Subject: press for footed tumblers

We run four small tableware works and fit out others like them. We need a twelve-station pneumatic glassware press with a take-out arm, ten machines a year. The fitters who look after them have a lathe, a milling machine and a drill, and no electrician on the hot floor. There is no electric supply beside the feeder, and we don't want one there.

The ware is a footed tumbler: 90 mm across the rim, 90 mm tall, 68 mm at the waist and 76 mm at the foot. The arm should carry pieces up to 0.5 kg. We need 15 pieces a minute and 24.5 kN from the ram. The press must follow our gob feeder, which gives an air pulse of 0.8 s as each gob lands, and must wait if no pulse comes. We make the feeder's chute and funnel to suit, but they need seats on the press. Finished ware goes upright onto a belt 740 mm above the floor.

Each works has air at 0.5 MPa, 6 m³ a minute, and cooling water at 0.3 MPa, 10 l a minute. Pipe threads should be ISO 228. Expect heat, oil and broken glass everywhere.

The bay allows 2.8 m in length, 1.6 m in width and 2.5 m in height, and its crane lifts 4 t. The press must roll back from the feeder for repairs and stand firm at work.

It will stand inside our fence. One lockable shut-off must take the air from every drive. The ram must not fall when the air fails, and anyone working under the plunger needs a solid stop above his hands.

We are aiming at €120,000 a machine, ready to connect.

## Design

**Glass, force and time**

Fifteen pieces a minute is 4 s a cycle. I give the table 1.33 s to step and the ram 1 s each way over 250 mm, which leaves about 0.6 s of pressing. The take-out goes half a turn after the press: six steps, or 24 s, for the glass to stiffen. A quarter turn would give only 12 s.

At 0.5 MPa, 24.5 kN needs 49,000 mm², so the bore is 250 mm. A toggle with a smaller cylinder would save air, but its force depends on its position, and the plunger stops wherever the gob's volume stops it. A direct cylinder presses equally at any height.

The ram stands 570 mm from the table's axis, over the mould circle. Hung from the centre column alone, the crosshead would put 24.5 kN × 0.57 m = 14 kN m into a 110 mm bar. Over 1,185 mm of free length that tilts it by 0.011 rad, or 6 mm at the ram. So two more posts stand outside the table, at x = 850 mm. They take 570/850 of the force, 8.2 kN each, or 23 MPa in an M24 bolt. The crosshead is cast steel. The press barrel is sunk 105 mm into it, which keeps the top at 2,190 mm and leaves the fitter 310 mm to lift off the ring nut and top plate.

The table can't take the press force either. It rests on a 240 × 300 mm thrust ball bearing, whose balls run at 135 mm radius. The ram would tip it with 24.5 × (0.570 − 0.135) = 10.7 kN m, against about 1.3 kN m from its own 990 kg. An anvil therefore stands under the pressing station, shimmed 0.3 mm clear. Cold, the table passes over it freely and settles on it under load; how far heat dishes the table must be worked out before the shim is chosen.

**Holding a split mould shut**

The foot is 4 mm wider than the waist on each side, so a one-piece mould, though cheaper, can't release it. Each mould is two halves on one hinge pin. Pressing opens them: 24.5 kN on a 90 mm circle is 3.9 MPa, and on 7,090 mm² of projected cavity that makes 27 kN. The 200 N closing spring is no match. At the top, a 6° cone in a sprung forming ring closes round both halves for the last 15 mm of the plunger's stroke, when the glass fills the mould. The glass lifts that ring with 3.2 kN at the rim, and the cone's wedging adds more. Whether the springs' estimated 4.5 kN suffice must be worked out. At the foot, a lip on each half slides under a flange on the mould seat, with 0.1 mm of play. Lip and flange are each held to ±0.02 mm from the face on which the mould stands.

At the take-out, a 63 mm cylinder on the fixed hub cover pulls a hook, the hook pulls that station's yoke, and two links swing the halves 21° each. One cylinder thus serves twelve moulds. It gives 1.56 kN; I estimate the need at 1.0 kN with dry guides.

The plunger is hollow stainless steel, hard chromed. Six litres of water a minute warmed by 17 K carry off 7 kW.

**Turning a tonne by thirty degrees**

The table's 990 kg, at a radius of gyration near 0.5 m, make 250 kg m². A 30° step in 1.33 s peaks at 0.79 rad/s, or 77 J. A ratchet would push the table but let that energy carry it past the station. I use two pins instead. A drive pin on a swinging arm carries the table round, and a lock pin enters before the drive pin leaves.

Two 110 mm cylinders face each other across one crosshead block. Together they give 4,752 + 4,271 = 9,023 N at a rack, on a sector of 396 mm pitch radius: 3.6 kN m. Acceleration needs only 0.3 kN m. The surplus costs air, but it lets the throttles set the speed instead of friction. Air cushions work over the last 35 mm. The drive is 1.57 m long over its stop screws and would fill the bay's width, so it lies along the machine under the table's front.

The pins are case-hardened, 35 mm thick, and run in twelve hardened bushes. The bushes are slotted 1.5 mm each way along the radius. The ring grows about 0.55 mm per 100 K, and round holes would jam on the pins.

**Lifting the ware off**

A 63 mm push-up cylinder raises the loose mould bottom by 100 mm, which brings the tumbler's foot to 742 mm. That is 2 mm above your belt, so one 120 mm lift stroke of the tongs serves both the pick and the set-down. Three fingers close by spring and open by air, so a lost supply doesn't drop the glass.

The head slides 300 mm on two 20 mm rods. Cantilevered, they would sag about 0.95 mm with a 14.5 kg head fully out. With their far ends hung from the crosshead by stays, the sag is about 0.1 mm at mid-span.

**Timing without wires**

With no electricity, I weighed a chain of limit valves against a camshaft. In a chain, changing one time shifts all that follow. The camshaft has nine pairs of adjustable eccentrics over nine bought plunger valves, so most motions are set alone. An air motor turns it, and the ninth valve stops it once a turn until the feeder's pulse arrives.

Air sensors guard the dangerous overlaps. Ram and push-up wait for the lock pin; the table waits for plunger and push-up. A dog on the sector's band works two trip valves, each 15 times a minute. Mild steel would wear there, so the band is C45, with the dog's two faces flame hardened. Steel pipe and soft copper tube carry most of the air on the frame. Rubber hoses serve the take-out head, the drive-pin cylinder, the ram valve's pilots and the plunger's water, and link the air regulator to the ram valve, riser block, timer and receiver.

**What ten a year allows**

Ten machines justify patterns where shape or number pays, such as base, table and crosshead, and the 240 mould halves, 240 holder halves and 120 yokes a year. These are sand cast, with draft on the faces that stay as cast, and machined where they fit. The base is ribbed under a 40 mm deck; a solid block of its size would weigh 1.8 t.

The price aim decides the rest. Pedestal, hub and lock stand are turned from continuously cast iron bar, which needs no pattern. Most plates are laser or flame cut, and most rods are ground bright bar. One holder, turned upside down, makes both halves, and drive and lock pins share one pin and one barrel. Bearings, sensors, valve bank, air motor and fittings are bought.

The base is built up on trestles, so that the bolts under the deck can be reached. Pedestal, anvil, sector and columns come first, then wheels and jacks. The index cylinders are screwed down, run free, and only then reamed and dowelled with the base. The table goes on complete with its moulds, then the hub cover and opener, the timer shelf, the take-out, the crosshead with its press, and last the pipes. For another shim, the anvil lifts out of its recess between two stations.

**Against the brief**

- Stations and rate: twelve; the timing fits 15 a minute. Running speed to be tested.
- Ram force: 24.5 kN at the piston, but only at the full 0.5 MPa, so not shown. Losses in valves, filter and regulators must be worked out; any shortfall needs a larger bore. About 22 kN reaches the glass: the ring's springs take an estimated 4.5 kN, and the weight of ram and cage returns about 2.2 kN.
- Ware: the cavity matches your tumbler; safe edges are missed until burners melt the seams smooth. Carrying 0.5 kg: the lift gives 245 N against 147 N for the glass and the whole head, of which it lifts only the lower part; grip to be tested.
- Belt height: met, 742 mm at set-down with the wheels just touching the floor; whatever the jacks lift adds to it.
- Feeder pulse and waiting: provided; to be tested. Chute and funnel have their seats.
- Air: estimated 3.5 m³ a minute, of which the ram takes 2.1 (23.3 l × 6 × 15). To be tested.
- Water: 6 l a minute, within the supply; cooling to be tested.
- Heat, oil and glass: the bearing has a rim and the glands have wipers; whether the rubber stands the heat isn't shown, and needs temperatures from your floor.
- Upkeep: lathe, mill and drill can't finish the case-hardened pins or honed barrels; these must be stocked.
- ISO 228 ports: met.
- Size: met, 2.47 × 1.38 × 2.19 m over pipes and moulds.
- Mass: met by estimate, 2.9 t.
- No electricity: met.
- Shut-off: one lockable dump valve vents the drives, except for the air that holds the ram up, which has its own hand bleed. That misses "every drive"; to meet it, a spring-applied lock on the ram must replace the trapped air, and isn't in the model yet. The tong head sinks as its lift vents, and needs a catch, which isn't in the model yet. To be tested.
- Ram: a check valve holds it when the air fails; to be tested. The solid stop is a 16 mm pin through the guide post, 7 mm under the raised cage; its strength, with the ram's load 375 mm to one side, is to be worked out and tested.
- Rolling: four wheels, about 7 kN each on average, and four jack screws for work. To be tested on your floor.
- Price: not costed. Bar instead of patterns, and the shared pieces, serve it.

Some weak spots remain. Until the forming ring is home, only the spring and the lip at the foot hold the mould shut; whether the glass opens it earlier is to be tested. The mould's seam may open about 0.2 mm at the foot under full force and leave a fine fin. That fin can cut a packer or a drinker, so ware with safe edges is missed so far. Before release, gas burners must be added on both sides of the belt, and tests at full force must show that they melt both seams of every tumbler smooth before the ware leaves the fence. The size of the flames, their distance from the glass and the time that your belt gives them have to be worked out, and so do the gas supply, lighting without electricity, and a valve that shuts the gas when a flame dies or the belt stops. The model still lacks these burners. Crosshead, shelf and cage plates have edges to be broken by hand. The index feet's dowel holes need a drill that reaches 215 mm. The press has no guards of its own and relies on your fence.

design.py (build123d, millimetres) builds the pieces and their assembly, and ends with product, the parts list, where each made piece names the folder of its shop programs. Its other words: bodies: what moves as one, the first standing still; joins: how the copies of a body hold; joints: a tree, each at 0 in the pose drawn; stops: copies that meet at the end of a range; loops: pins that close a linkage; couples: gears, screws, belts and cables; followers: pushed along until they touch; springs: their two ends; cables: drawn only; order: each copy with the way it comes from, and how far; show: about six seconds of the product at work; along: threaded on before the wire is fixed; yearly: how many are made in a year; spec: the ratings, loads, sizes and flows of such a product; drives: what moves each axis; tools: tool points with their payload; tolerances: datums, sizes and fits that matter, by piece. Part 1 of 7:

FILE: design.py
"""Twelve-station pneumatic glassware press with take-out arm."""

import math
from functools import cache

from build123d import *


# Threads: major diameter, pitch and tap drill. G ports are ISO 228-1 pipe threads.
G18, G14, G38, G12, G34 = 9.73, 13.16, 16.66, 20.96, 26.44
THREADS = {4: (0.7, 3.3), 5: (0.8, 4.2), 6: (1, 5), 8: (1.25, 6.8), 10: (1.5, 8.5), 12: (1.75, 10.2), 16: (2, 14), 24: (3, 21), 36: (2, 34),
           G18: (0.907, 8.8), G14: (1.337, 11.8), G38: (1.337, 15.25), G12: (1.814, 19), G34: (1.814, 24.5)}
PORT_DEPTH = {G18: 8, G14: 11, G38: 12, G12: 14, G34: 16}
CLEAR = {4: 4.5, 5: 5.5, 6: 6.6, 8: 9, 10: 11, 12: 13.5, 16: 17.5, 24: 26}
HOLD_D, DIMPLE_D, DIMPLE_DEEP = 6.6, 36, 8  # holes and dimples that hold large castings on the machine
DRAFT = 1.5  # degrees, on faces that stay as cast
SEAT = 4  # depth of the recesses that locate posts
FIT, RUN, PRESS = 0.05, 0.1, 0.04  # off the shaft for a close and a running fit; on it for a press fit
CORD, GROOVE_W, GROOVE_DEEP = 3, 3.5, 2.5  # O-rings of 3 mm cord
SEAL_LEAD, SEAL_LEAD_L = 1.2, 4  # the lead-in that takes a piston's O-ring into its bore

# Base, wheels and jacks
BASE_X, BASE_L, BASE_H, BASE_TOP = 145, 1550, 145, 180
BASE_W, DECK, BASE_WALL, BASE_RIB = 1120, 40, 36, 22
BASE_RIBS_X, BASE_RIBS_Y = (-240, 200, 480), (-140, 140)
BASE_HOLDS = [(x, y) for x in (-430, 720) for y in (-300, 400)]
FRONT = -BASE_W / 2
WHEEL_D, WHEEL_W, WHEELBASE, AXLE_D = 170, 46, 1376, 40
JACK_SPAN, JACK_OUT, JACK_Z, JACK_BOSS_H, JACK_BOLTS, JACK_BOLT_Z = 1100, 42, 38, 50, 74, 27
JACK_BOSS_R, JACK_WING, JACK_WING_T, JACK_SEAT = 26, 50, 24, 13
JACK_LIP, JACK_LIP_T = 20, 12

# Table and moulds
TABLE_D, TABLE_TOP, RIM_H, TABLE_T = 1350, 580, 80, 50
STATIONS, MOULD_R, PIN_R = 12, 570, 480
STEP = 360 / STATIONS
MARK_R, MARK_DEEP = 10, 0.5  # the line on the rim at each station
WEB_R, TABLE_HOLD_R, TABLE_LIFT_R, TABLE_PARTING = (185, 435), 310, 465, -20
RING_R, RING_T, RING_BOLTS, BUSH_D = (440, 520), 30, 6, 50
TABLE_GROWTH = 1.5  # what the pins and the moulds allow along the radius; the table grows 0.6 at the moulds for each 100 K
HUB_D, HUB_H, HUB_SPIGOT, HUB_BOLT_R, HUB_BUSH_D, HUB_BUSH_L, OIL_TROUGH = 300, 114, 244, 136, 130, 60, 3
COVER_D, COVER_Z, COVER_T, COLLAR_D, COLLAR_H = 460, 695, 28, 190, 90
SEAT_D, SEAT_T, SEAT_SPIGOT, SEAT_DEEP = 235, 30, 150, 8
SEAT_SCREW_R, COLLAR_SCREW_Z, COLLAR_PAD, COLLAR_PAD_T = 96, 62, 44, 20
HOLDER_D, HOLDER_H, HOLDER_FLAT, HOLDER_GAP, HOLDER_SCREW_ANGLE, HOLDER_SCREW_PITCH = 188, 112, 87, 0.6, 33, 46
EAR_R, EAR_ANGLE, EAR_D, EAR_H, HINGE_X, HINGE_D, HINGE_LUG_D = 110, 130, 32, 74, -102, 20, 40
MOULD_D, MOULD_TOP = 160, 152
REGISTER_D, REGISTER_H, REGISTER_ANGLE = 144, 10, 6  # the cone on the mould's top, by which the forming ring locks the halves
MOULD_LIP_D, MOULD_LIP_T, MOULD_LIP_LEAD, SEAT_FLANGE_D = 112, 10, 0.8, 128  # the lip at the mould's foot, and the seat's flange that it hooks under
MOULD_LIP_PLAY, MOULD_LIP_BAND = 0.1, 0.02  # between lip and flange, and the plus or minus on the height of each
HOLDER_RELIEF = 0.2  # off each end of a holder and its hinge lug, so that only the mould stands on the seat
WARE_D, WARE_WAIST, WARE_FOOT, WARE_FOOT_T, WARE_FLOOR, BOTTOM_T, STEM_D = 90, 68, 76, 6, 62, 12, 30  # a footed tumbler

# Mould links and their opener
LINK_L, LINK_W, LINK_T, LINK_PIN_D, CLEVIS_GAP = 120, 26, 15, 12, 16.5
LINK_Z = SEAT_T + HOLDER_H / 2
YOKE_Y, YOKE_STEM, YOKE_STEM_W, YOKE_UNDER, YOKE_OVER, ROLLER_Z, ROLLER_D, ROLLER_H = 42, 120, 40, 40, 22, 42, 26, 13
SPOKE_D, SPOKE_L, SPOKE_DROP, SPOKE_COLLAR, MOULD_STROKE, MOULD_SWING, LINK_SWING = 20, 220, 22, 8, 30, 21, 2.9
MOULD_SPRING_D, MOULD_SPRING_WIRE = 30, 3.5
OPENER_X, OPENER_Z, OPENER_D, OPENER_L, OPENER_PLATE, OPENER_FOOT_T, OPENER_BOLT_R, OPENER_PORTS = -238, 845, 96, 84, 34, 15, 41, (-64, 9)
OPENER_BORE, OPENER_PISTON_T = 63, 19
DRAW_D, DRAW_Z, DRAW_GUIDE, DRAW_GUIDE_SEAT, TIE_BAR_X, TIE_BAR_T, JAW_L, JAW_W, JAW_PLAY = 25, 765, 80, 36, -172, 20, 54, 50, 2
OPENER_STROKE = MOULD_STROKE + JAW_PLAY

# Pedestal and thrust ball bearing 51148
PEDESTAL_D, PEDESTAL_BOLT_R, JOURNAL_D, JOURNAL_Z, PEDESTAL_TOP = 420, 185, 220, 285, 400
BEARING_BORE, BEARING_D, BEARING_H, BALL_D, BALLS = 240, 300, 45, 22.2, 28
BEARING_Z, RACE_BOLT_R = TABLE_TOP - TABLE_T - BEARING_H, 85
RACE_D, SKIRT_D, SKIRT_OIL_Z = 330, 264, 350

# Index drive
INDEX_X, INDEX_Y, INDEX_Z, INDEX_SPAN = 90, -465, 310, 1048
INDEX_BORE, INDEX_OD, INDEX_FLANGE, INDEX_L, INDEX_PISTON_T, INDEX_ROD_D = 110, 135, 148, 260, 38, 35
CAP_T, CAP_BOSS, CAP_BOLT_R, FRONT_CAP_L, REAR_CAP_L, CAP_PORT, SPIGOT = 26, 90, 65, 72, 96, 47, 6
SPEAR_D, SPEAR_L, SPEAR_BORE, NEEDLE_Z, NEEDLE_R = 54, 42, 38, 13, 46  # the end cushions
BARREL_PAD_L, BARREL_PAD_H, BARREL_PAD_OUT, BARREL_PAD_HOLE = 58, 32, 71, 46
FOOT_L, FOOT_W, FOOT_T, FOOT_RIBS = 170, 190, 28, 66
FOOT_BOLTS, FOOT_DOWELS = [(x, y) for x in (-62, 62) for y in (-80, 80)], [(0, -80), (0, 80)]
MODULE, TEETH, SECTOR_TEETH, RACK_TEETH, BACKLASH = 6, 132, 15, 16, 0.3
PITCH_R = MODULE * TEETH / 2
INDEX_STROKE = math.radians(STEP) * PITCH_R
SECTOR_Z, SECTOR_T, SECTOR_HUB_R, SECTOR_BORE, SECTOR_NECK, SECTOR_FLARE, SECTOR_ANGLE = 290, 50, 165, 240, 100, 280, STEP / 2 - 90
SECTOR_HOLDS = [(-110, 95), (-110, -95), (175, 0)]
BLOCK_L, BLOCK_FRONT, BLOCK_BACK, BLOCK_UNDER, BLOCK_OVER, BLOCK_RECESS = 200, 40, 46, 52, 30, 9
RACK_H, RACK_SHIFT, RACK_BOLTS = 78, -INDEX_X, [(k * math.pi * MODULE, z) for k in (1.5, 7.5) for z in (-24, 29)]
RACK_DOWELS = [k * math.pi * MODULE for k in (2.5, 4.5)]
BAR_L, BAR_W, BAR_T, BAR_Z, BAR_POSTS = 630, 50, 25, 245, 560
BLOCK_LEAD = 0.8  # takes the block's groove over the bar
RAIL_R, RAIL_T, RAIL_Z, RAIL_HALF, RAIL_POST_R, RAIL_POST_ANGLE = (520, 564), 19, 345, 23, 545, 14
ARM_T, ARM_W, ARM_ROOT, ARM_BOLTS, ARM_DOWELS = 50, 110, 215, [(x, y) for x in (240, 350) for y in (-35, 35)], [(236, 0), (362, 0)]
PIN_D, PIN_BORE, PIN_STROKE, PIN_BARREL_D, PIN_BARREL_H, PIN_BOLT_R, PIN_PORTS = 35, 63, 30, 130, 106, 50, (11, 66)
PIN_Z = SECTOR_Z + SECTOR_T + ARM_T - 3
LOCK_ANGLE, LOCK_TAIL, LOCK_SENSOR_ANGLES = 135, 110, (180, -90, 0)
PROBE_REACH, PROBE_L, PROBE_INLET, PUSH_TAIL, PUSH_SENSOR_Z = 34, 57, 22, 20, 17  # the position sensors
PUSH_WELL_D, PUSH_WELL_DEEP = 30, 29  # keeps the foot's own steel out of its sensor's range
ANVIL_D, ANVIL_GAP, ANVIL_SHIM, TIE_Z, TIE_T = 90, 0.3, 1, 376, 50
PUSH_BORE, PUSH_STROKE, PUSH_FOOT_T, PUSH_TUBE_L, PUSH_HEAD_T, PUSH_BOLTS, PUSH_GAP = 63, 105, 30, 139, 34, 98, 5

# Trip band on the sector, and its two valves
BAND_H, BAND_T, BAND_GAP, BAND_BOLT_R = 40, 17, 6, 196
BAND_PLAY = 1.5  # on the diameter, to go over the flame-cut hub; the screw across the gap takes it up
DOG_ANGLE, DOG_R, DOG_T, TRIP_PLATE_Z, TRIP_PLATE_T = -140, 290, 18, 275, 12
TRIP_L, TRIP_H, TRIP_AXIS, TRIP_REACH, TRIP_STROKE, TRIP_PORT_PITCH, TRIP_SCREWS = 46, 44, 23, 42, 6, 15, [(0, -23), (0, 23)]

# Columns and crosshead
COLUMN_D, OUTER_D, POST_D, OUTER_X, OUTER_Y = 110, 70, 55, 850, 250
HEAD_Z, HEAD_H, HEAD_R, HEAD_PLATE, HEAD_SEAT = 1585, 140, 62, 35, 12
HEAD_TOP, HEAD_PARTING = HEAD_Z + HEAD_H, HEAD_H - 20
HEAD_HOLDS = [(150, 0), (825, -110), (825, 110)]
HEAD_LIFTS = [(90, 0), (770, -200), (770, 200)]  # for eye bolts
HEAD_ANGLE = math.degrees(math.atan2(OUTER_Y, OUTER_X))
FOOT_TOP, FOOT_FLOOR, STUD_D, STUD_TOP, COLUMN_NUT_H, HOOK_Z = 400, 315, 48, 1820, 40, 1080
FOOT_HALF, FOOT_BACK, FOOT_TOE, FOOT_GUSSET, FOOT_CORE = 50, 46, 165, 24, 46
CLIPS_AT, NAMEPLATE_AT, BRACKET_AT = (135, 765), 325, 605  # along the crosshead's front
CLIP_SCREWS, NAMEPLATE_SCREWS, BRACKET_BOLTS = [(0, 70), (0, 105)], [(-68, 75), (68, 75)], [(x, z) for x in (-38, 38) for z in (56, 120)]

# Press cylinder and spring cage
PRESS_BORE, RAM_STROKE, PRESS_PISTON_T, PISTON_PILOT, RAM_BUFFER_T = 250, 250, 45, 12, 15
BARREL_D, BARREL_SPIGOT, BARREL_UNDER, BARREL_OVER, FLANGE_D, FLANGE_T, FLANGE_BOLT_R = 315, 300, 105, 210, 396, 22, 182
LID_D, LID_T, LID_PORT_ANGLE, LID_LUG_H, PILLAR_R, PILLAR_H, PILLAR_THREAD, TOP_PLATE_T = 350, 37, 60, 32, 155, 48, 22, 25
LID_Z = HEAD_TOP + BARREL_OVER
ADJUSTER_D, ADJUSTER_TOP, ADJUSTER_STEM, RING_NUT_D, RING_NUT_T = 90, 2190, 70, 205, 40
ADJUSTER_TRAVEL = 60
DISC_D, DISC_Z, DISC_T, DISC_BOLT_R, DISC_PORT_Z, LUG_R, LUG_T = 380, 1500, 72, 138, 36, 32, 42
RAM_D, RAM_BUSH_D, RAM_NOSE, RAM_PILOT, RAM_STUD = 80, 100, 56, 60, 48
GUIDE_D, GUIDE_R, GUIDE_COLLAR_D, GUIDE_COLLAR_T = 22, 205, 45, 6
SAFETY_D, SAFETY_Z, SAFETY_AT = 16, 1310, (1045, 375)  # the pin that holds the raised ram, and its place on the shelf
CAGE_ANGLE = math.degrees(math.atan2(OUTER_Y, OUTER_X - MOULD_R))
POST_R = math.hypot(OUTER_X - MOULD_R, OUTER_Y)
UPPER_D, UPPER_T, UPPER_TOP, LOWER_D, LOWER_T, LOWER_Z = 490, 49, 1227, 456, 39, 1075
CHUCK_D, CHUCK_FOOT_D, CHUCK_Z = 95, 87, 916
PLUNGER_SHANK, PLUNGER_LAND, PLUNGER_PLAY, PLUNGER_THREAD_L, PLUNGER_NECK, PLUNGER_SOCKET = 76, 84, 0.3, 30, 48, 50
PLUNGER_BORE, PLUNGER_FLOOR, BUBBLER_D, WATER_BORE, WATER_PORTS, WATER_ANGLE, WATER_AT = 40, 26, 16, 8, (56, 84), 75, (1000, 270)  # the plunger's cooling
RING_PLATE_D, RING_PLATE_T, RING_PLATE_Z, RING_SCREW_R, RING_DROP, RING_RISE = 305, 36, 798, 85, 15, 35
SPRING_R, SPRING_ANGLE, SPRING_D, SPRING_WIRE, SPRING_ROD_D = 122, 24, 27.5, 5.5, 12
SPRING_Z = RING_PLATE_Z + RING_PLATE_T + 10.8 + 2.5  # on a nut and a washer
TRIP_AT, TRIP_D, TRIP_Z = (170, 70), 32, 620

# Take-out
SLIDE_Z, SLIDE_BORE, SLIDE_OUT, SLIDE_PISTON_T, BUFFER_T, ROD_D = 1227, 50, 40, 19, 3, 20
CLAMP_Z, CLAMP_H, CLAMP_L, CLAMP_W, CLAMP_BOLTS = 1172, 126, 110, 188, [(y, z) for y in (-79, 79) for z in (23, 103)]
BODY_L, BODY_W, BODY_H, BODY_BOLTS = 325, 80, 112, [(y, z) for y in (-27, 27) for z in (-40, 40)]
SLIDE_OD, CRADLE_END, CRADLE_WINDOW, ROW_DROP, ROW_PITCH, CLAMP_PORT_X = 70, 24, 76, 12, 72, -99
END_T, ARM_HALF, TRACK_D, TRACK_Y, TRACK_Z, LUG_X, NOZZLE_X = 30, 74, 20, 56, 1327, -215, -240
PRONGS, PRONG_D, PRONG_R, PRONG_Z, PRONG_L, NOZZLE_D, NOZZLE_PORT_Z = 3, 12, 41, -34, 56, 28, -14
END_X = -CLAMP_L - BODY_L
TONG_X, TIP_X, TIP_D, TIP_BOSS_D, TIP_TOP, TIP_STAY_Z, HORN_Z, STAY_D, STAY_HALF = -830, -984, 62, 40, 1432, 1402, 1382, 18, 42
SLIDE_IN = -MOULD_R - TONG_X
CARRIAGE_W, CARRIAGE_Z, CARRIAGE_H, CARRIAGE_BOSS, FEED_X, FEED_D = 66, 1175, 190, 56, -65, 16
LIFT_BORE, LIFT_STROKE, LIFT_PORTS, LIFT_RELIEF = 32, 120, (21, 169), 25
GLAND_THREAD, GLAND_L, GLAND_T, GLAND_SEAT, GLAND_SEAL_Z, WIPER_D, WIPER_T = 36, 14, 10, 16, -8, 28, 4
TONG_D, TONG_TOP, TONG_Z, TONG_FLANGE, TONG_BORE, TONG_PORT_Z, TONG_BOLT_R, SPIDER_T = 66, 1163, 1091, 116, 40, 1135, 47, 12
FINGERS, FINGER_T, FINGER_OPEN, PIVOT_R, PIVOT_Z, LEVER, FINGER_R, PAD_Z = 3, 12, 20, 26, 1058, 18, 58, 950
LEVER_RISE = LEVER * math.sin(math.radians(FINGER_OPEN / 2))
LEVER_R = PIVOT_R - LEVER * math.cos(math.radians(FINGER_OPEN / 2))
TONG_STROKE, TONG_STOP_D = 2 * LEVER_RISE, 26
FINGER_BOW, NEEDLE_BLOCK_D, NEEDLE_HEIGHTS = 9, 28, (14, 68)
NEEDLE_D, NEEDLE_SET, NEEDLE_SEAT_L = 8.5, 17, 22  # a parallel needle, how far it is screwed in, and the depth of its seat
PAD_L, PAD_W, FACING_T = 50, 58, 2
STAY_TOP, STAY_FLANGE_T, STAY_BOLTS = (-130, 1700), 18, [(y, z) for y in (-26, 26) for z in (1606, 1655)]
GAUGE_AT, GAUGE_SCREWS = (-506, 1443), (1285, 1305)
HEADER_Z, HEADER_CROSS_X, HEADER_END_X, HOSE_PIPES_X, HOSE_Z = 1500, -250, -565, (-482, -508), 1570
COCK_Z, COCK_H, COCK_W, COCK_KNOBS = 1520, 95, 30, (24, 52)
COLUMN_PIPES_X, LOWER_PIPE_Z, CLOSING_TOP, COLUMN_CLIP_SCREWS = (-48, -78), 780, 1700, [(-62, -42), (-38, -68)]

# Valves, timer and pipes
VALVE_Z, VALVE_BACK, VALVE_L, VALVE_PITCH, VALVE_OVER, VALVE_UNDER, VALVE_BORE = 118, 44, 184, 27, 48, 52, 25
VALVE_CAP_D, SMALL_CAP_D = 76, 68
RAM_VALVE_MORE, RAM_CAP_D, RAM_CAP_L, RAM_CAP_BOLT_R = 18, 110, 50, 38  # the ram's valve is so much stouter all round
VALVE_CAP_BOLT_R, SMALL_CAP_BOLT_R = 27, 18.5
VALVE_PASSAGE, TAIL_SEAL_Z, VALVE_SPIGOT, SMALL_SPIGOT, CAP_SPIGOT_L = 15, 23, 36, 24, 14
VALVE_SPAN, VALVE_EARS, VALVE_CAP_L, PILOT_AT = 510, [(-64, 43), (64, 43)], 34, 17
SMALL_L, SMALL_D, SMALL_FLAT, SMALL_PITCH, SMALL_BORE, SMALL_X, SMALL_SCREWS = 152, 78, 35, 22, 16, -245, [(-34, -15), (34, 15)]
RAM_VALVE_AT, NIPPLE_SPAN, RISER_STUB = (1240, -108, 486), 76, 170
PIPE_Y = FRONT - VALVE_BACK
PIPE_D, PIPE_WALL, PIPE_BEND, RISER_D, RISER_PITCH, RISER_Z, MAIN_D = 20, 2, 36, 18, 30, 1744, 40
RISER_FIRST, RISER_STEP = 63, 25  # along the crosshead's front, beyond the outer column
RUN_Z, FEED_Z, MAIN_Y, MAIN_Z, MAIN_FROM, MAIN_TO, MAIN_STAY_X = 205, 38, -650, 232, 290, 880, 835
TRAP_AT, RAM_RISER_X, LOOP_D, LOOP_Z = (790, 40, 1895), 1030, 32, 2150
BRANCH_D, ROW_D, STUD_RISE = 15, 12, 34
BENDS = {PIPE_D: PIPE_BEND, RISER_D: PIPE_BEND, BRANCH_D: 25, ROW_D: 18}
DISC_PORT_ANGLE, RAM_MAIN_ANGLE, RAM_MAIN_R, RAM_MAIN_Z, RAM_MAIN_ENDS = -45, -68, 274, 1445, (-80, 325)  # the thick pipe under the crosshead
HOLDING_R, HOLDING_UNDER = RAM_MAIN_R / math.cos(math.radians(DISC_PORT_ANGLE - RAM_MAIN_ANGLE)), 40
PUMP_Z, PUMP_OUT, PUMP_SCREWS, OIL_POT_AT = 362, 38, [(-24, -62), (6, -62)], (770, -150)
SHELF_Z, SHELF_T, BLOCK_SIDE, BLOCK_H, SHELF_SCREW = 595, 20, 92, 117, 36
TIMER_X, TIMER_Y, TIMER_W, TIMER_L, TIMER_H, TIMER_R, TIMER_PLATE, HOOD_T = 1190, 70, 206, 350, 233, 60, 15, 2
CAM_PITCH, CAM_FIRST, CAM_R, CAM_T, CAM_HUB, CAM_LIFT, CAM_Z = 30, 120, 30, 6, 8.8, 6, 735
# The timer's turn, in degrees: where each valve gives air for its first stroke, where for the way back, and how long the two take at 15 turns a minute
# The index slide's first stroke is the idle one, and its way back steps the table. The tongs are lowered twice: by "lift" over the mould, and by "place" over the conveyor.
TIMING = {"index": (0, 95, 70, 120), "ram": (240, 25, 90, 90), "slide": (308, 125, 60, 60), "tongs": (270, 55, 20, 20), "lift": (215, 290, 55, 55),
          "pins": (75, 220, 15, 15), "push-up": (245, 300, 30, 30), "place": (0, 75, 55, 55), "trip": (75, 135, 0, 0)}
SHUTTLES_AT, START_Z = [(1262, 285), (1262, 365)], 818
CAMS = len(TIMING)
SENSOR_H, SENSOR_L, SENSOR_GAP, SENSOR_PORTS, SENSOR_ARM_T = 110, 55, 1, (14, 36), 25
FUNNEL_POST_AT, RECEIVER_AT = (604, -346), (-540, 210)

X, Y, Z = Vector(1, 0, 0), Vector(0, 1, 0), Vector(0, 0, 1)
ON = (Align.CENTER, Align.CENTER, Align.MIN)
UNDER = (Align.CENTER, Align.CENTER, Align.MAX)


def at(x, y, z, way=Z, across=None):
    """A place whose z points along way, and whose x points along across."""
    way = Vector(way)
    return Location(Plane((x, y, z), across or (X if abs(way.normalized().X) < 0.9 else Y), way))


def polar(r, angle):
    return r * math.cos(math.radians(angle)), r * math.sin(math.radians(angle))


def circle(r, count, first=0):
    return [polar(r, first + 360 * k / count) for k in range(count)]


def radial(r, angle, z):
    """A place on a round face, with its z pointing outward."""
    return at(*polar(r, angle), z, polar(1, angle), Z)


def lean(height):
    return height * math.tan(math.radians(DRAFT))


def outline(*points, edge=0.0, plane=Plane.XY):
    """A sketch through points that run anticlockwise. A third number rounds that corner, or if negative chamfers it; other square outside corners get the chamfer edge."""
    corners, rounds = [], []
    for before, point, after in zip([points[-1], *points], points, [*points[1:], points[0]]):
        here = Vector(point[:2])
        back, on = (Vector(before[:2]) - here).normalized(), (Vector(after[:2]) - here).normalized()
        size = point[2] if len(point) > 2 else -edge * (here.X > 0 and on.cross(back).Z > 0.95)
        corners += [here - back * size, here - on * size] if size < 0 else [here]
        rounds += [(here, size)] * (size > 0)
    with BuildSketch(plane) as drawn:
        Polygon(*[(p.X, p.Y) for p in corners], align=None)
        for here, size in rounds:
            fillet(drawn.vertices().sort_by_distance(here)[0], size)
    return drawn.sketch


def section(*points, edge=0.8):
    """Half the section of a round piece, as (radius, z), with lead-in chamfers."""
    return outline(*points, edge=edge, plane=Plane.XZ)


def ring(inner, outer, z0, z1, edge=0.8):
    """The section of a ring between two diameters."""
    return section((inner / 2, z0), (outer / 2, z0), (outer / 2, z1), (inner / 2, z1), edge=edge)


def groove(inner, outer, z, width=GROOVE_W):
    revolve(ring(inner, outer, z - width / 2, z + width / 2, 0), Axis.Z, mode=Mode.SUBTRACT)


def slab(x0, x1, y0, y1, z0, z1, mode=Mode.ADD):
    with Locations((x0, y0, z0)):
        Box(x1 - x0, y1 - y0, z1 - z0, align=Align.MIN, mode=mode)


def hole(places, d, depth, lead=0.0):
    with Locations(*places):
        Cylinder(d / 2, depth, align=UNDER, mode=Mode.SUBTRACT)
        if lead:
            Cone(d / 2, d / 2 + lead, lead, align=UNDER, mode=Mode.SUBTRACT)


def fitted(places, d, depth, lead=0.5):
    """A hole of H7: reamed, bored or honed."""
    hole(places, d, depth, lead)


def threaded(places, d, depth):
    """A thread that runs right through, or into a bore."""
    hole(places, d, depth)


def tapped(places, d, depth):
    pitch, core = THREADS[d]
    hole(places, d, depth)
    hole(places, core, depth + 2 * pitch)


def port(places, d, bore, depth):
    """A G port and the passage behind it."""
    tapped(places, d, PORT_DEPTH[d])
    hole(places, bore, depth)


def seal_lead(places, d):
    """Behind the recess at a bore's mouth."""
    with Locations(*places):
        Cylinder(d / 2 + SEAL_LEAD, GROOVE_W, align=UNDER, mode=Mode.SUBTRACT)
        with Locations((0, 0, -GROOVE_W)):
            Cone(d / 2, d / 2 + SEAL_LEAD, SEAL_LEAD_L, align=UNDER, mode=Mode.SUBTRACT)


def spanner_holes(r, z, d=6):
    """Two holes in a face, for a pin spanner."""
    hole(level(circle(r, 2, 90), z), d, d)


def level(points, z, way=Z):
    return [at(x, y, z, way) for x, y in points]


def tapered(*sketches):
    """A body with draft from sketch to sketch."""
    return Solid.make_loft([sketch.face().outer_wire() for sketch in sketches], ruled=True)


def drafted(sketch, *heights):
    """Cast metal on a sketch that lies in the parting, with draft to each height above or below it."""
    for height in heights:
        extrude(sketch, height, taper=DRAFT)


def cast_boss(place, d, length, stock):
    """A round boss that lies in the parting; the stock on its end is a flat cone, for draft."""
    end = [(d / 2, length + stock), (0, length + stock + lean(d) * bool(stock))]
    add(place * Solid.revolve(section((0, 0), (d / 2, 0), *end, edge=0).face(), 360, Axis.Z))


def cavity(mouth, depth, blend):
    """A pocket in a casting's underside, with draft and a blended floor."""
    with BuildPart() as sand:
        extrude(mouth, depth, taper=DRAFT)
        fillet(sand.edges().group_by(Axis.Z)[-1], blend)
    return sand.part


def head_front(along, out=0.0, z=0.0):
    """A place on the crosshead's slanted front, with its z pointing outward and its y up."""
    return Rot(0, 0, -HEAD_ANGLE) * at(along, -HEAD_R - out, z, -Y)


HEAD_SIDE = math.hypot(OUTER_X, OUTER_Y)
RISER_FEET = [head_front(HEAD_SIDE + RISER_FIRST + RISER_STEP * k, RISER_PITCH * k).position for k in range(4)]
RISER_ENDS = [Vector(x, p.Y + (p.X - x) * OUTER_Y / OUTER_X) for p, x in zip(RISER_FEET, (-300, -338, COLUMN_PIPES_X[0], -185))]  # tongs, lift, mould opener, supply
COCK_ROW, COLUMN_PIPE_Y, HEADER_Y = RISER_ENDS[0] - RISER_ENDS[1], RISER_ENDS[2].Y, RISER_ENDS[3].Y
RISER_ROW = RISER_FEET[1] - RISER_FEET[0]
RISER_BLOCK, RISER_BLOCK_H, RISER_BOLTS = at(RISER_FEET[0].X, RISER_FEET[0].Y, BASE_TOP, Z, RISER_ROW), 50, [(19, -54), (96, -54)]
CORNERS = [(-1, -1), (1, -1), (-1, 1), (1, 1)]
AXLES = [at(BASE_X + i * WHEELBASE / 2, j * BASE_W / 2, WHEEL_D / 2, Y * j) for i, j in CORNERS]
JACKS = [at(BASE_X + i * JACK_SPAN / 2, j * BASE_W / 2, JACK_Z, Z, X * -j) for i, j in CORNERS]
JACK_HOLES = [at(i * JACK_BOLTS / 2, 0, JACK_BOLT_Z, -Y) for i in (-1, 1)]
INDEX_BARRELS = [Pos(INDEX_X + i * INDEX_SPAN / 2, INDEX_Y, INDEX_Z) for i in (-1, 1)]
INDEX_VALVES = [Pos(INDEX_X + i * VALVE_SPAN / 2, PIPE_Y, VALVE_Z) for i in (-1, 1)]
BAR_FEET = [(INDEX_X + i * BAR_POSTS / 2, INDEX_Y) for i in (-1, 1)]
RAIL_FEET = [polar(RAIL_POST_R, -90 + i * RAIL_POST_ANGLE) for i in (-1, 1)]
PUSH_FEET = [(i * PUSH_BOLTS / 2, 0) for i in (-1, 1)]
EAR_X, EAR_Y = polar(EAR_R, EAR_ANGLE)
YOKE_X = EAR_X - math.sqrt(LINK_L**2 - (EAR_Y - YOKE_Y) ** 2)
SEAT_SCREWS, HUB_BOLTS = circle(SEAT_SCREW_R, 2, 90), circle(HUB_BOLT_R, 6, STEP / 2)
HOLDER_SCREW_Z = [(HOLDER_H + i * HOLDER_SCREW_PITCH) / 2 for i in (-1, 1)]
SPOKES = [radial(HUB_D / 2, STEP * k, LINK_Z - SPOKE_DROP) for k in range(STATIONS)]
TRIP_VALVES = [Rot(0, 0, angle) * at(DOG_R, i * (DOG_T / 2 + TRIP_REACH), TRIP_PLATE_Z + TRIP_PLATE_T, Z, Y * -i) for angle, i in ((DOG_ANGLE, 1), (DOG_ANGLE - STEP, -1))]
TRIP_POSTS = [polar(DOG_R + 10, angle) for angle in (DOG_ANGLE - 5, DOG_ANGLE - STEP + 5)]
BAND_SCREWS = [at(BAND_BOLT_R, j * (SECTOR_NECK / 2 + gap + BAND_T), BAND_H / 2, Y * j) for j, gap in ((1, 0), (-1, BAND_GAP))]
STATION_PLACES = [Rot(0, 0, STEP * k) * Pos(MOULD_R, 0, 0) for k in range(STATIONS)]
LOCK_AT = polar(PIN_R, LOCK_ANGLE)
POSTS = [((0, 0), 0), ((OUTER_X, -OUTER_Y), OUTER_D), ((OUTER_X, OUTER_Y), POST_D), (LOCK_AT, ANVIL_D)]
FUNNEL_POST_BOLTS, RECEIVER_BOLTS, MAIN_STAY_BOLTS, MAIN_CAP_BOLTS = [(-22, 0), (22, 0)], [(0, -75), (0, 75)], (16, 40), (MAIN_Z - 30, MAIN_Z + 30)
WATER_SCREWS, SHUTTLE_SCREWS, START_SCREWS = [(-46, 0), (46, 0)], [(-18, 0), (18, 0)], [(-22, 0), (22, 0)]
RACE_NIPPLES, BLOCK_NIPPLE = [radial(RACE_D / 2, 90, BEARING_Z - 11), radial(SKIRT_D / 2, 90, SKIRT_OIL_Z)], at(-15, BLOCK_RECESS - BLOCK_FRONT, -25, -Y)
SHELF_SCREWS = [(OUTER_X + i * SHELF_SCREW, -OUTER_Y + j * SHELF_SCREW) for i, j in CORNERS] + [(OUTER_X + i * SHELF_SCREW, OUTER_Y) for i in (-1, 1)]
APRON_Y, APRON_T, RAM_VALVE_EARS = RAM_VALVE_AT[1] + VALVE_BACK + RAM_VALVE_MORE, 20, [(x, z + RAM_VALVE_MORE) for x, z in VALVE_EARS]
APRON_SCREWS = [(RAM_VALVE_AT[0] + i * 110, APRON_Y + APRON_T / 2) for i in (-1, 1)]
TIMER_SCREWS = [(TIMER_X + i * 70, TIMER_Y + TIMER_L / 2 + j * (TIMER_L - TIMER_PLATE) / 2) for i, j in CORNERS]
BANK_SCREWS = [(TIMER_X + i * 38, CAM_FIRST + CAM_PITCH * (CAMS - 1) / 2) for i in (-1, 1)]
SENSOR_Y = TRIP_AT[1] + TRIP_D / 2 + SENSOR_GAP + SENSOR_L
SENSOR_ARM_SCREWS, SENSOR_LINES_AT = [(x, SENSOR_Y + SENSOR_ARM_T / 2) for x in (895, 945)], [(820, SENSOR_Y - z) for z in SENSOR_PORTS]
HOOD_SCREW_Z, GROMMET_D, HEAD_LINES_AT = 40, 14, [(908, 24 * k - OUTER_Y) for k in (-1, 0, 1)]
OILERS_AT, POINTER_AT, OPENER_SCREWS = [(100, -50), (85, 73)], (0, -207), [(x, y) for x in (-188, -152) for y in (-36, 36)]


# ---------------------------------------------------------------- base, wheels and jacks


def frame(x0, x1, y0, y1, radius, grow, plane):
    """A rounded rectangle, grown all round."""
    return outline(*[(x, y, radius) for x, y in ((x0 - grow, y0 - grow), (x1 + grow, y0 - grow), (x1 + grow, y1 + grow), (x0 - grow, y1 + grow))], plane=plane)


def base_casting(stock=0):
    x0, x1, inset = BASE_X - BASE_L / 2, BASE_X + BASE_L / 2, BASE_WALL - BASE_RIB / 2
    xs, ys = [x0 + inset, *BASE_RIBS_X, x1 - inset], [FRONT + inset, *BASE_RIBS_Y, -FRONT - inset]
    rim = lambda grow, z: frame(x0, x1, FRONT, -FRONT, 25, grow, Plane.XY.offset(z))
    cell = lambda a, b, grow, z: frame(*a, *b, 20, grow - BASE_RIB / 2, Plane.XY.offset(z))
    shell = tapered(rim(stock, -BASE_H), *[rim(stock * 1.8, -DECK / 2)] * bool(stock), rim(stock * 1.6, stock))
    pockets = [cavity(cell(a, b, lean(BASE_H - DECK), -BASE_H), BASE_H - DECK, 8) for a in zip(xs, xs[1:]) for b in zip(ys, ys[1:])]
    with BuildPart() as base:
        add(shell)
        add(pockets, mode=Mode.SUBTRACT)
        with Locations(*level(BASE_HOLDS, -DIMPLE_DEEP)):
            Cone(DIMPLE_D / 2, DIMPLE_D / 2 + 6, 12, align=ON, mode=Mode.SUBTRACT)
    return base.part


def make_base():
    down = Pos(0, 0, -BASE_TOP)
    with BuildPart() as base:
        add(base_casting())
        hole(level(BASE_HOLDS, 0), HOLD_D, DECK)
        for (x, y), d in POSTS:
            hole([(x, y, 0)], CLEAR[24], DECK)
            hole([(x, y, 0)], d or COLUMN_D + 40, SEAT, 0.5)
        hole([(MOULD_R, 0, 0)], ANVIL_D, SEAT, 0.5)
        tapped(level(circle(PEDESTAL_BOLT_R, 6), 0), 16, 26)
        tapped(level([(b.position.X + x, INDEX_Y + y) for b in INDEX_BARRELS for x, y in FOOT_BOLTS] + BAR_FEET + RAIL_FEET + TRIP_POSTS, 0), 12, 24)
        fitted(level([(b.position.X + x, INDEX_Y + y) for b in INDEX_BARRELS for x, y in FOOT_DOWELS], 0), 12, 22)
        tapped(level([(x - MOULD_R, y) for x, y in PUSH_FEET], 0), 10, 24)
        tapped([RISER_BLOCK * down * Pos(x, y) for x, y in RISER_BOLTS], 10, 24)
        tapped([Pos(*RECEIVER_AT) * Pos(x, y) for x, y in RECEIVER_BOLTS], 10, 24)
        hole([Pos(*FUNNEL_POST_AT) * Pos(x, y) for x, y in FUNNEL_POST_BOLTS], CLEAR[8], DECK)
        threaded([down * axle for axle in AXLES], 24, BASE_WALL + 2)
        tapped([down * jack * bolt for jack in JACKS for bolt in JACK_HOLES], 10, 22)
        tapped([down * valve * at(x, VALVE_BACK, z, -Y) for valve in INDEX_VALVES for x, z in VALVE_EARS], 10, 22)
        tapped([(MAIN_STAY_X, FRONT + y, 0) for y in MAIN_STAY_BOLTS], 8, 20)
    return base.part


def make_wheel():
    r = WHEEL_D / 2
    with BuildPart() as wheel:
        revolve(section((AXLE_D / 2, 0), (40, 0), (40, 2), (r, 2, 4), (r, WHEEL_W + 2, 4), (62, WHEEL_W + 2), (56, WHEEL_W - 6), (AXLE_D / 2, WHEEL_W - 6)), Axis.Z)
    return wheel.part


def make_axle():
    journal = WHEEL_W - 5
    with BuildPart() as axle:
        revolve(section((0, -32), (12, -32, -2), (12, 0), ((AXLE_D - RUN) / 2, 0), ((AXLE_D - RUN) / 2, journal), (34, journal), (34, journal + 10, -3), (16, journal + 10), (16, journal + 16, -2), (0, journal + 16)), Axis.Z)
        groove(19.6, 25, -3, 6)
        spanner_holes(24, journal + 10)
    return axle.part


def jack_casting(stock=0):
    """A round boss between two wings, parted at the boss's underside."""
    r, wing, nose, under = JACK_BOSS_R, JACK_WING, -JACK_OUT - JACK_BOSS_R, BASE_TOP - BASE_H - JACK_Z
    plan = outline((-wing, 20), (-wing, -JACK_WING_T, 9), (-r, -JACK_WING_T, 4), (-r, nose, r - 0.5), (r, nose, r - 0.5), (r, -JACK_WING_T, 4), (wing, -JACK_WING_T, 9), (wing, 20))
    with BuildPart() as lug:
        drafted(plan, JACK_BOSS_H)
        fillet([edge for edge in lug.edges().group_by(Axis.Z)[-1] if edge.center().Y < 10], 7)
        if stock:
            with Locations((0, -JACK_OUT, JACK_BOSS_H)):
                Cone(17, 16, stock, align=ON)
        extrude(outline((stock + lean(70) * bool(stock), 0), (40, 0), (40, 70), (stock, 70), plane=Plane.YZ), wing + 1, both=True, mode=Mode.SUBTRACT)
        drafted(frame(8 - wing, wing - 8, 6 - JACK_WING_T, JACK_LIP, 8, 0, Plane.XY), under - JACK_LIP_T)
    return lug.part


def make_jack_lug():
    """Its lip lies under the base's wall, and carries the weight."""
    with BuildPart() as lug:
        add(jack_casting())
        slab(-JACK_WING, JACK_WING, 0, 2 * JACK_LIP, BASE_TOP - BASE_H - JACK_Z, 1, Mode.SUBTRACT)
        threaded([(0, -JACK_OUT, JACK_BOSS_H)], 24, JACK_BOSS_H)
        hole([bolt * Pos(0, 0, JACK_WING_T) for bolt in JACK_HOLES], CLEAR[10], JACK_WING_T)
        hole([bolt * Pos(0, 0, JACK_WING_T) for bolt in JACK_HOLES], 18, JACK_WING_T - JACK_SEAT)
    return lug.part


# ---------------------------------------------------------------- pedestal, columns and crosshead


def make_pedestal():
    shoulder, top, journal = JOURNAL_Z - BASE_TOP, PEDESTAL_TOP - BASE_TOP, (JOURNAL_D - RUN) / 2
    spigot = (COLUMN_D + 40 - RUN) / 2
    with BuildPart() as pedestal:
        revolve(section((COLUMN_D / 2, 1 - SEAT), (spigot, 1 - SEAT), (spigot, 0), (PEDESTAL_D / 2, 0), (PEDESTAL_D / 2, 28, -3), (165, 28), (135, 60), (135, shoulder), (journal, shoulder), (journal, top), (COLUMN_D / 2, top)), Axis.Z)
        hole(level(circle(PEDESTAL_BOLT_R, 6), 28), CLEAR[16], 28)
        tapped(level(circle(RACE_BOLT_R, 4), top), 12, 24)
    return pedestal.part


def make_race_plate():
    """Carries the thrust bearing, inside a rim that keeps grease in and glass out; its skirt keeps the sector down, and feeds oil to the sector's bush."""
    skirt, floor, r, journal = SECTOR_Z + SECTOR_T + 0.5 - PEDESTAL_TOP, BEARING_Z - PEDESTAL_TOP, RACE_D / 2, JOURNAL_D / 2
    grease, oil = [Pos(0, 0, -PEDESTAL_TOP) * nipple for nipple in RACE_NIPPLES]
    with BuildPart() as plate:
        revolve(section((journal + 3, skirt), (SKIRT_D / 2, skirt), (SKIRT_D / 2, 30), (r, 63), (r, floor + 42), (r - 7, floor + 42), (r - 7, floor + 10), (BEARING_D / 2, floor + 10), (BEARING_D / 2, floor),
                        (100, floor), (100, floor - 15), (60, floor - 15), (60, 0), (journal, 0), (journal, skirt + 18), (journal + 3, skirt + 18)), Axis.Z)
        hole(level(circle(RACE_BOLT_R, 4), floor - 15), CLEAR[12], floor - 15)
        tapped([grease], 6, 7)
        hole([grease], 4, 14)
        hole([(0, BEARING_D / 2 + 4, floor + 10)], 4, 22)
        threaded([oil], 6, SKIRT_D / 2 - journal - 2)
    return plate.part


COLUMN_LEAD, COLUMN_LEAD_L = 0.4, 4  # ground on the top end, for the bushes and the crosshead


def column(d, length, top):
    r = (d - RUN) / 2
    with BuildPart() as bar:
        revolve(section((0, 0), (r, 0), (r, length - COLUMN_LEAD_L), (r - COLUMN_LEAD, length), (0, length), edge=0), Axis.Z)
        tapped([at(0, 0, 0, -Z)], 24, 50)
        tapped([(0, 0, length)], top, 58)
    return bar.part


def make_centre_column():
    foot = BASE_TOP - SEAT
    with BuildPart() as bar:
        add(column(COLUMN_D, HEAD_Z + HEAD_SEAT - foot, 36))
        tapped([radial(COLUMN_D / 2, 0, HOOK_Z - foot)], 8, 16)
    return bar.part


def make_outer_column():
    return column(OUTER_D, HEAD_Z + HEAD_SEAT - FOOT_FLOOR, 24)


def make_guide_post():
    """The safety pin goes through a cross hole, under the raised cage, before a hand goes under the plunger; the lower hole serves when the upstroke is shortened."""
    foot = BASE_TOP - SEAT
    with BuildPart() as bar:
        add(column(POST_D, HEAD_Z + HEAD_SEAT - foot, 24))
        hole([radial(POST_D / 2, CAGE_ANGLE + 90, z - foot) for z in (SAFETY_Z, SAFETY_Z - ADJUSTER_TRAVEL)], SAFETY_D + 0.5, POST_D)
    return bar.part


def foot_casting():
    """A square block, with a gusset and a toe toward the table; parted along the gusset, with stock on top and sole."""
    top, half, sole = FOOT_TOP - BASE_TOP + 4, FOOT_HALF, -SEAT - 2
    with BuildPart() as foot:
        drafted(outline((-half, sole), (half, sole), (half, top), (-half, top), plane=Plane.XZ), half, -FOOT_BACK)
        fillet([edge for edge in foot.edges().filter_by(Axis.Z) if abs(edge.center().Y) > 1], 10)
        drafted(outline((-FOOT_TOE, sole + 1), (-30, sole + 1), (-30, 22), (-FOOT_TOE, 22, 6), plane=Plane.XZ), 34, -34)
        drafted(outline((8 - FOOT_TOE, 10), (-40, 10), (-40, top - 6), plane=Plane.XZ), FOOT_GUSSET / 2, -FOOT_GUSSET / 2)
    return foot.part

def make_column_foot():
    top = FOOT_TOP - BASE_TOP
    with BuildPart() as foot:
        add(foot_casting())
        slab(-2 * FOOT_TOE, FOOT_TOE, -FOOT_TOE, FOOT_TOE, 0, top, Mode.INTERSECT)
        Cylinder((OUTER_D - RUN) / 2, SEAT - 1, align=UNDER)
        Cylinder(FOOT_CORE / 2, 2 * top, mode=Mode.SUBTRACT)  # cored
        fitted([(0, 0, top)], OUTER_D, FOOT_TOP - FOOT_FLOOR, 1)
        tapped([at(x, FOOT_BACK, PUMP_Z - BASE_TOP + z, Y) for x, z in PUMP_SCREWS], 6, 15)
    return foot.part


def make_column_stud():
    """M36 x 2 into the column, M48 x 3 for the nut."""
    top = STUD_TOP - HEAD_Z - HEAD_SEAT
    with BuildPart() as stud:
        revolve(section((0, -48), (18, -48, -1.5), (18, 0), (STUD_D / 2, 0), (STUD_D / 2, top, -2), (0, top)), Axis.Z)
        groove(33, 37, -2.5, 5)
    return stud.part


def make_column_nut():
    with BuildPart() as nut:
        revolve(ring(STUD_D, 80, 0, COLUMN_NUT_H, 1.5), Axis.Z)
        hole([radial(40, 90 * k, COLUMN_NUT_H / 2) for k in range(4)], 8, 8)
    return nut.part


def head_outline(grow, z):
    """A triangle round the three columns, with a square nose."""
    r, slope = HEAD_R + grow, OUTER_Y / OUTER_X
    side = lambda x: x * slope + r / math.cos(math.radians(HEAD_ANGLE))
    return outline((-r, -side(-r), 14 + grow), (OUTER_X + r, -side(OUTER_X + r), r), (OUTER_X + r, side(OUTER_X + r), r), (-r, side(-r), 14 + grow), plane=Plane.XY.offset(z))


def cast_bore(d, z0, parting, z1, stock):
    """A bore; with stock it has draft both ways from the parting."""
    r = d / 2 - stock
    waist = [(r - lean(max(parting - z0, z1 - parting)), parting)] * bool(stock)
    return Solid.revolve(section((0, z0), (r, z0), *waist, (r, z1), (0, z1), edge=0).face(), 360, Axis.Z)


def crosshead_casting(stock=0):
    depth = HEAD_H - HEAD_PLATE
    left = lambda g, z: outline((90 - g, -58 - g, 20), (380 + g, -144 - g, 20), (380 + g, 144 + g, 20), (90 - g, 58 + g, 20), plane=Plane.XY.offset(z))
    right = lambda g, z: outline((765 - g, -180 - g, 20), (880 + g, -180 - g, 20), (880 + g, 180 + g, 20), (765 - g, 180 + g, 20), plane=Plane.XY.offset(z))
    with BuildPart() as head:
        add(tapered(head_outline(stock, -stock), *[head_outline(stock * 1.8, HEAD_PARTING)] * bool(stock), head_outline(stock * 1.6, HEAD_H + stock)))
        add([cavity(pocket(lean(depth + 10), -10), depth + 10, 10) for pocket in (left, right)], mode=Mode.SUBTRACT)
        add(Pos(MOULD_R, 0) * cast_bore(BARREL_SPIGOT, -stock, HEAD_PARTING, HEAD_H + stock, stock), mode=Mode.SUBTRACT)
        with Locations(*level(HEAD_HOLDS, HEAD_H - DIMPLE_DEEP)):
            Cone(DIMPLE_D / 2, DIMPLE_D / 2 + 6, 12, align=ON, mode=Mode.SUBTRACT)
    return head.part


def make_crosshead():
    with BuildPart() as head:
        add(crosshead_casting())
        hole(level(HEAD_HOLDS, HEAD_H), HOLD_D, HEAD_PLATE)
        for (x, y), d, bolt in [((0, 0), COLUMN_D, STUD_D + 1), ((OUTER_X, -OUTER_Y), OUTER_D, CLEAR[24]), ((OUTER_X, OUTER_Y), POST_D, CLEAR[24])]:
            hole([at(x, y, 0, -Z)], d, HEAD_SEAT, 1)
            hole([(x, y, HEAD_H)], bolt, HEAD_H)
        tapped([Pos(MOULD_R + x, y, HEAD_H) for x, y in circle(FLANGE_BOLT_R, 6)], 16, 30)
        tapped(level(HEAD_LIFTS, HEAD_H), 12, 22)
        tapped([at(-HEAD_R, y, z - HEAD_Z, -X) for y, z in STAY_BOLTS], 10, 20)
        tapped([head_front(along + x, 0, z) for along in CLIPS_AT for x, z in CLIP_SCREWS], 6, 14)
        tapped([head_front(NAMEPLATE_AT + x, 0, z) for x, z in NAMEPLATE_SCREWS], 4, 10)
        tapped([head_front(BRACKET_AT + x, 0, z) for x, z in BRACKET_BOLTS], 10, 18)
    return head.part


def make_nameplate():
    with BuildPart() as plate:
        with BuildSketch():
            RectangleRounded(152, 70, 4)
        extrude(amount=1.5)
        hole([(x, 0, 1.5) for x, _ in NAMEPLATE_SCREWS], CLEAR[4], 1.5)
    return plate.part


def make_chute_bracket():
    """The seat for the feeder's gob chute, with its locating tongue."""
    with BuildPart() as bracket:
        slab(-62, 62, 38, 138, 0, 12)
        slab(-8, 8, 38, 138, 12, 22)
        hole([(x, z, 12) for x, z in BRACKET_BOLTS], CLEAR[10], 12)
    return bracket.part


def make_pipe_clip():
    """A comb for the four risers; x points out of the crosshead's front."""
    pipe, reach = RISER_Z - HEAD_Z, 3 * RISER_PITCH + 18
    with BuildPart() as clip:
        with BuildSketch():
            add(outline((0, 52), (14, 52, 4), (14, 115, 8), (reach, pipe - 22, 6), (reach, pipe + 16, 3), (-18, pipe + 16, 3), (-18, HEAD_H + 2, 3), (0, HEAD_H + 2)))
            with Locations(*[(RISER_PITCH * k, pipe + 14.9) for k in range(4)]):
                SlotOverall(RISER_D + 30.2, RISER_D + 0.4, rotation=90, mode=Mode.SUBTRACT)
        extrude(amount=15)
        hole([at(14, z, 7.5, X) for _, z in CLIP_SCREWS], CLEAR[6], 14)
    return clip.part


# ---------------------------------------------------------------- table and moulds


def table_casting(stock=0):
    r, (web0, web1), under, rim, bore = TABLE_D / 2, WEB_R, -TABLE_T - stock, -RIM_H - stock, HUB_SPIGOT / 2 - stock
    waists = [[(radius, TABLE_PARTING)] * bool(stock) for radius in (r + stock * 1.5, bore - stock * 0.4)]
    with BuildPart() as table:
        revolve(section((bore, stock), *waists[1], (bore, under), (158 - stock / 4, under), (160, -42), (170, -42), (172, -76), (web0 - 2, -76), (web0, -32),  # bearing seat and chip skirt
                        (web1 - 2, -32), (web1 + stock / 9, under), (RING_R[1] + 2 - stock / 4, under), (RING_R[1] + 4, -42), (r - 32, -42), (r - 30, rim), (r + stock, rim), *waists[0], (r + stock, stock),
                        (web1 + 3 + stock / 2, stock), (web1, -6), (web0, -6), (web0 - 3 - stock / 2, stock), edge=0), Axis.Z)
        with Locations(*level(circle(MOULD_R, STATIONS), rim)):
            Cone(40, 42, -41 - rim, align=ON)  # bosses that come down on the anvil
        if stock:
            add([Pos(x, y) * cast_bore(STEM_D + 10, rim, TABLE_PARTING, stock, 3) for x, y in circle(MOULD_R, STATIONS)], mode=Mode.SUBTRACT)
        for k in range(6):
            rib = outline((-8, 3 - TABLE_T), (8, 3 - TABLE_T), (10, -31), (-10, -31), plane=Plane.YZ.offset(web0 - 4))
            extrude(rib.rotate(Axis.Z, 60 * k + STEP), web1 - web0 + 8)
    return table.part


TABLE_MARKS = circle(TABLE_D / 2 + MARK_R - MARK_DEEP, STATIONS)


def make_table():
    with BuildPart() as table:
        add(table_casting())
        hole(level(circle(TABLE_HOLD_R, 6), -6), HOLD_D, 26)
        hole(STATION_PLACES, SEAT_SPIGOT, SEAT_DEEP, 0.8)
        hole(STATION_PLACES, STEM_D + 10, RIM_H)
        tapped([station * Pos(x, y) for station in STATION_PLACES for x, y in SEAT_SCREWS], 10, 24)
        threaded(level(HUB_BOLTS, 0), 12, TABLE_T)
        tapped(level(circle(PIN_R, RING_BOLTS), -TABLE_T, -Z), 12, 24)
        fitted(level(circle(PIN_R, 2, 90), -TABLE_T, -Z), 12, 22)
        tapped(level(circle(TABLE_LIFT_R, 3, STEP / 2), 0), 16, 30)  # for eye bolts
        with Locations(*level(TABLE_MARKS, 0)):
            Cylinder(MARK_R, RIM_H, align=UNDER, mode=Mode.SUBTRACT)
    return table.part


def make_index_ring():
    with BuildPart() as hoop:
        revolve(ring(2 * RING_R[0], 2 * RING_R[1], 0, RING_T, 0), Axis.Z)
        fitted(level(circle(PIN_R, STATIONS, STEP / 2), RING_T), BUSH_D, RING_T, 0.8)
        hole(level(circle(PIN_R, RING_BOLTS), 0, -Z), CLEAR[12], RING_T, 6.7)
        fitted(level(circle(PIN_R, 2, 90), 0, -Z), 12, RING_T)  # reamed together with the table
    return hoop.part


def bush(bore, outside, length, press=2 * PRESS):
    """The bore closes to its size when the bush is pressed in."""
    with BuildPart() as sleeve:
        revolve(ring(bore + press, outside + press, 0, length), Axis.Z)
    return sleeve.part


BUSH_PRESS = 1.5 * PRESS


def make_index_bush(stock=0):
    """It is pressed in with its slot along the table's radius: the pins hold the table's angle, and let it grow as it warms."""
    inner, outer, lead = (PIN_D + BUSH_PRESS) / 2 - stock, (BUSH_D + BUSH_PRESS) / 2, TABLE_GROWTH + 0.5 + stock
    with BuildPart() as sleeve:
        revolve(section((inner, 0, -lead), (outer, 0), (outer, RING_T), (inner, RING_T, -lead)), Axis.Z)
        with BuildSketch():
            SlotCenterToCenter(2 * TABLE_GROWTH, 2 * inner)
        extrude(amount=RING_T, mode=Mode.SUBTRACT)
    return sleeve.part


def make_hub_bush():
    return bush(COLUMN_D, HUB_BUSH_D, HUB_BUSH_L)


def make_hub():
    """The oiler drips into the trough on its top, which drains into the bushes."""
    under, spigot, bush_r, seat = -TABLE_T - 12, (HUB_SPIGOT - RUN) / 2, HUB_BUSH_D / 2, (BEARING_BORE + PRESS) / 2
    trough = HUB_H - OIL_TROUGH
    with BuildPart() as hub:
        revolve(section((bush_r, under), (seat, under), (seat, 1 - TABLE_T), (spigot, 1 - TABLE_T), (spigot, 0), (HUB_D / 2, 0), (HUB_D / 2, HUB_H - 16), (124, HUB_H - 16), (124, HUB_H), (118, HUB_H), (118, trough), (bush_r, trough),
                        (bush_r, trough - HUB_BUSH_L), (59, trough - HUB_BUSH_L), (59, under + HUB_BUSH_L), (bush_r, under + HUB_BUSH_L)), Axis.Z)
        hole(level(HUB_BOLTS, HUB_H - 16), CLEAR[12], HUB_H - 16)
        tapped(SPOKES, 16, 26)
    return hub.part


def make_hub_cover():
    r = COVER_D / 2
    with BuildPart() as cover:
        revolve(section((COLUMN_D / 2, 0), (r - 4, 0), (r - 4, 12), (r, 12), (r, COVER_T), (COLLAR_D / 2, COVER_T, 4), (COLLAR_D / 2, COLLAR_H, -2), (COLUMN_D / 2, COLLAR_H)), Axis.Z)
        for angle, d in ((-90, 24), (30, 16)):
            threaded([radial(COLLAR_D / 2, angle, COLLAR_SCREW_Z)], d, (COLLAR_D - COLUMN_D) / 2 + 5)
        threaded(level(OILERS_AT, COVER_T), G18, COVER_T)
        threaded(level([POINTER_AT, *OPENER_SCREWS], COVER_T), 8, COVER_T)
    return cover.part


COLLAR_SCREW_L = (COLLAR_D - COLUMN_D) / 2 + 3


def make_collar_screw():
    """Clamps the hub cover to the column, by its square head."""
    with BuildPart() as screw:
        revolve(section((0, -COLLAR_SCREW_L), (12, -COLLAR_SCREW_L, -2), (12, 0, 0), (0, 0)), Axis.Z)
        groove(19.6, 25, -3, 6)
        extrude(frame(-COLLAR_PAD / 2, COLLAR_PAD / 2, -COLLAR_PAD / 2, COLLAR_PAD / 2, 3, 0, Plane.XY), COLLAR_PAD_T)
    return screw.part


def make_pointer():
    """Marks the station at the front; its lip lies against the hub cover's rim."""
    with BuildPart() as pointer:
        slab(-25, 25, -35, 18, 0, 22)
        slab(-25, 25, -35, -COVER_D / 2 - POINTER_AT[1] - 0.1, -20, 0)
        hole([(0, 0, 22)], CLEAR[8], 22)
        hole([(0, 0, 22)], 15, 9)
    return pointer.part


def make_mould_seat():
    """The mould's halves close round its boss, which carries and guides the mould bottom. The flange on the boss keeps them from tipping open at the foot."""
    spigot, top = (SEAT_SPIGOT - RUN) / 2, WARE_FLOOR - BOTTOM_T
    boss, flange, lip = MOULD_LIP_D / 2 - 2 * RUN, SEAT_FLANGE_D / 2 - 2 * RUN, SEAT_T + MOULD_LIP_T + MOULD_LIP_PLAY
    with BuildPart() as seat:
        revolve(section((STEM_D / 2, 1 - SEAT_DEEP), (spigot, 1 - SEAT_DEEP), (spigot, 0), (SEAT_D / 2, 0), (SEAT_D / 2, SEAT_T),
                        (boss, SEAT_T), (boss, lip), (flange, lip, -MOULD_LIP_LEAD), (flange, top), (STEM_D / 2, top)), Axis.Z)
        hole(level(SEAT_SCREWS, SEAT_T), CLEAR[10], SEAT_T, 6)
        threaded([(HINGE_X, 0, SEAT_T)], 16, SEAT_T)
    return seat.part


def holder_wall(grow, z):
    """Half a ring with the front flat; it ends short of the other half's hinge lug."""
    r, joint, back = HOLDER_D / 2 + grow, HOLDER_GAP / 2 - grow, HINGE_LUG_D / 2 + 1 - grow
    half = outline((-2 * r, back), (0, back), (0, joint), (HOLDER_FLAT + grow, joint), (HOLDER_FLAT + grow, 2 * r), (-2 * r, 2 * r))
    with BuildSketch(Plane.XY.offset(z)) as wall:
        Circle(r)
        Circle(MOULD_D / 2 - grow, mode=Mode.SUBTRACT)
        add(half, mode=Mode.INTERSECT)
    return wall.sketch


def holder_lug(reach, angle, d, sides, z):
    """A round-ended lug that stands out of the wall, blended into it on the sides given."""
    half, blend = d / 2, 11
    root = math.sqrt((HOLDER_D / 2 + blend) ** 2 - (half + blend) ** 2)
    roots = [outline(*[(0, 0), (root, 0), (root, side * (half + blend))][::side]) for side in sides]
    with BuildSketch(Plane.XY.offset(z).rotated((0, 0, angle))) as lug:
        with Locations((reach, 0)):
            Circle(half)
            for side in sides:
                Rectangle(40, half, align=(Align.MAX, Align.MIN if side > 0 else Align.MAX))
        add(roots)
        with Locations(*[(root, side * (half + blend)) for side in sides]):
            Circle(blend, mode=Mode.SUBTRACT)
    return lug.sketch


def holder_casting(stock):
    """Parted at half its height."""
    half = HOLDER_H / 2
    r = EAR_D / 2 + stock + 1
    knuckle = outline((MOULD_D / 2, -r), (EAR_R + r, -r, r - 1), (EAR_R + r, r, r - 1), (MOULD_D / 2, r), plane=Plane.XY.offset(half).rotated((0, 0, EAR_ANGLE)))
    with BuildPart() as holder:
        drafted(holder_wall(stock + 1, half), half + stock, -half - stock)
        drafted(knuckle, EAR_H / 2 + stock, -EAR_H / 2 - stock)
        drafted(outline((HINGE_X - 25, -25, 20), (HINGE_X + 29, -25, 3), (HINGE_X + 29, 33, 3), (HINGE_X - 25, 33, 24), plane=Plane.XY.offset(half)), stock, -half - stock)
    return holder.part
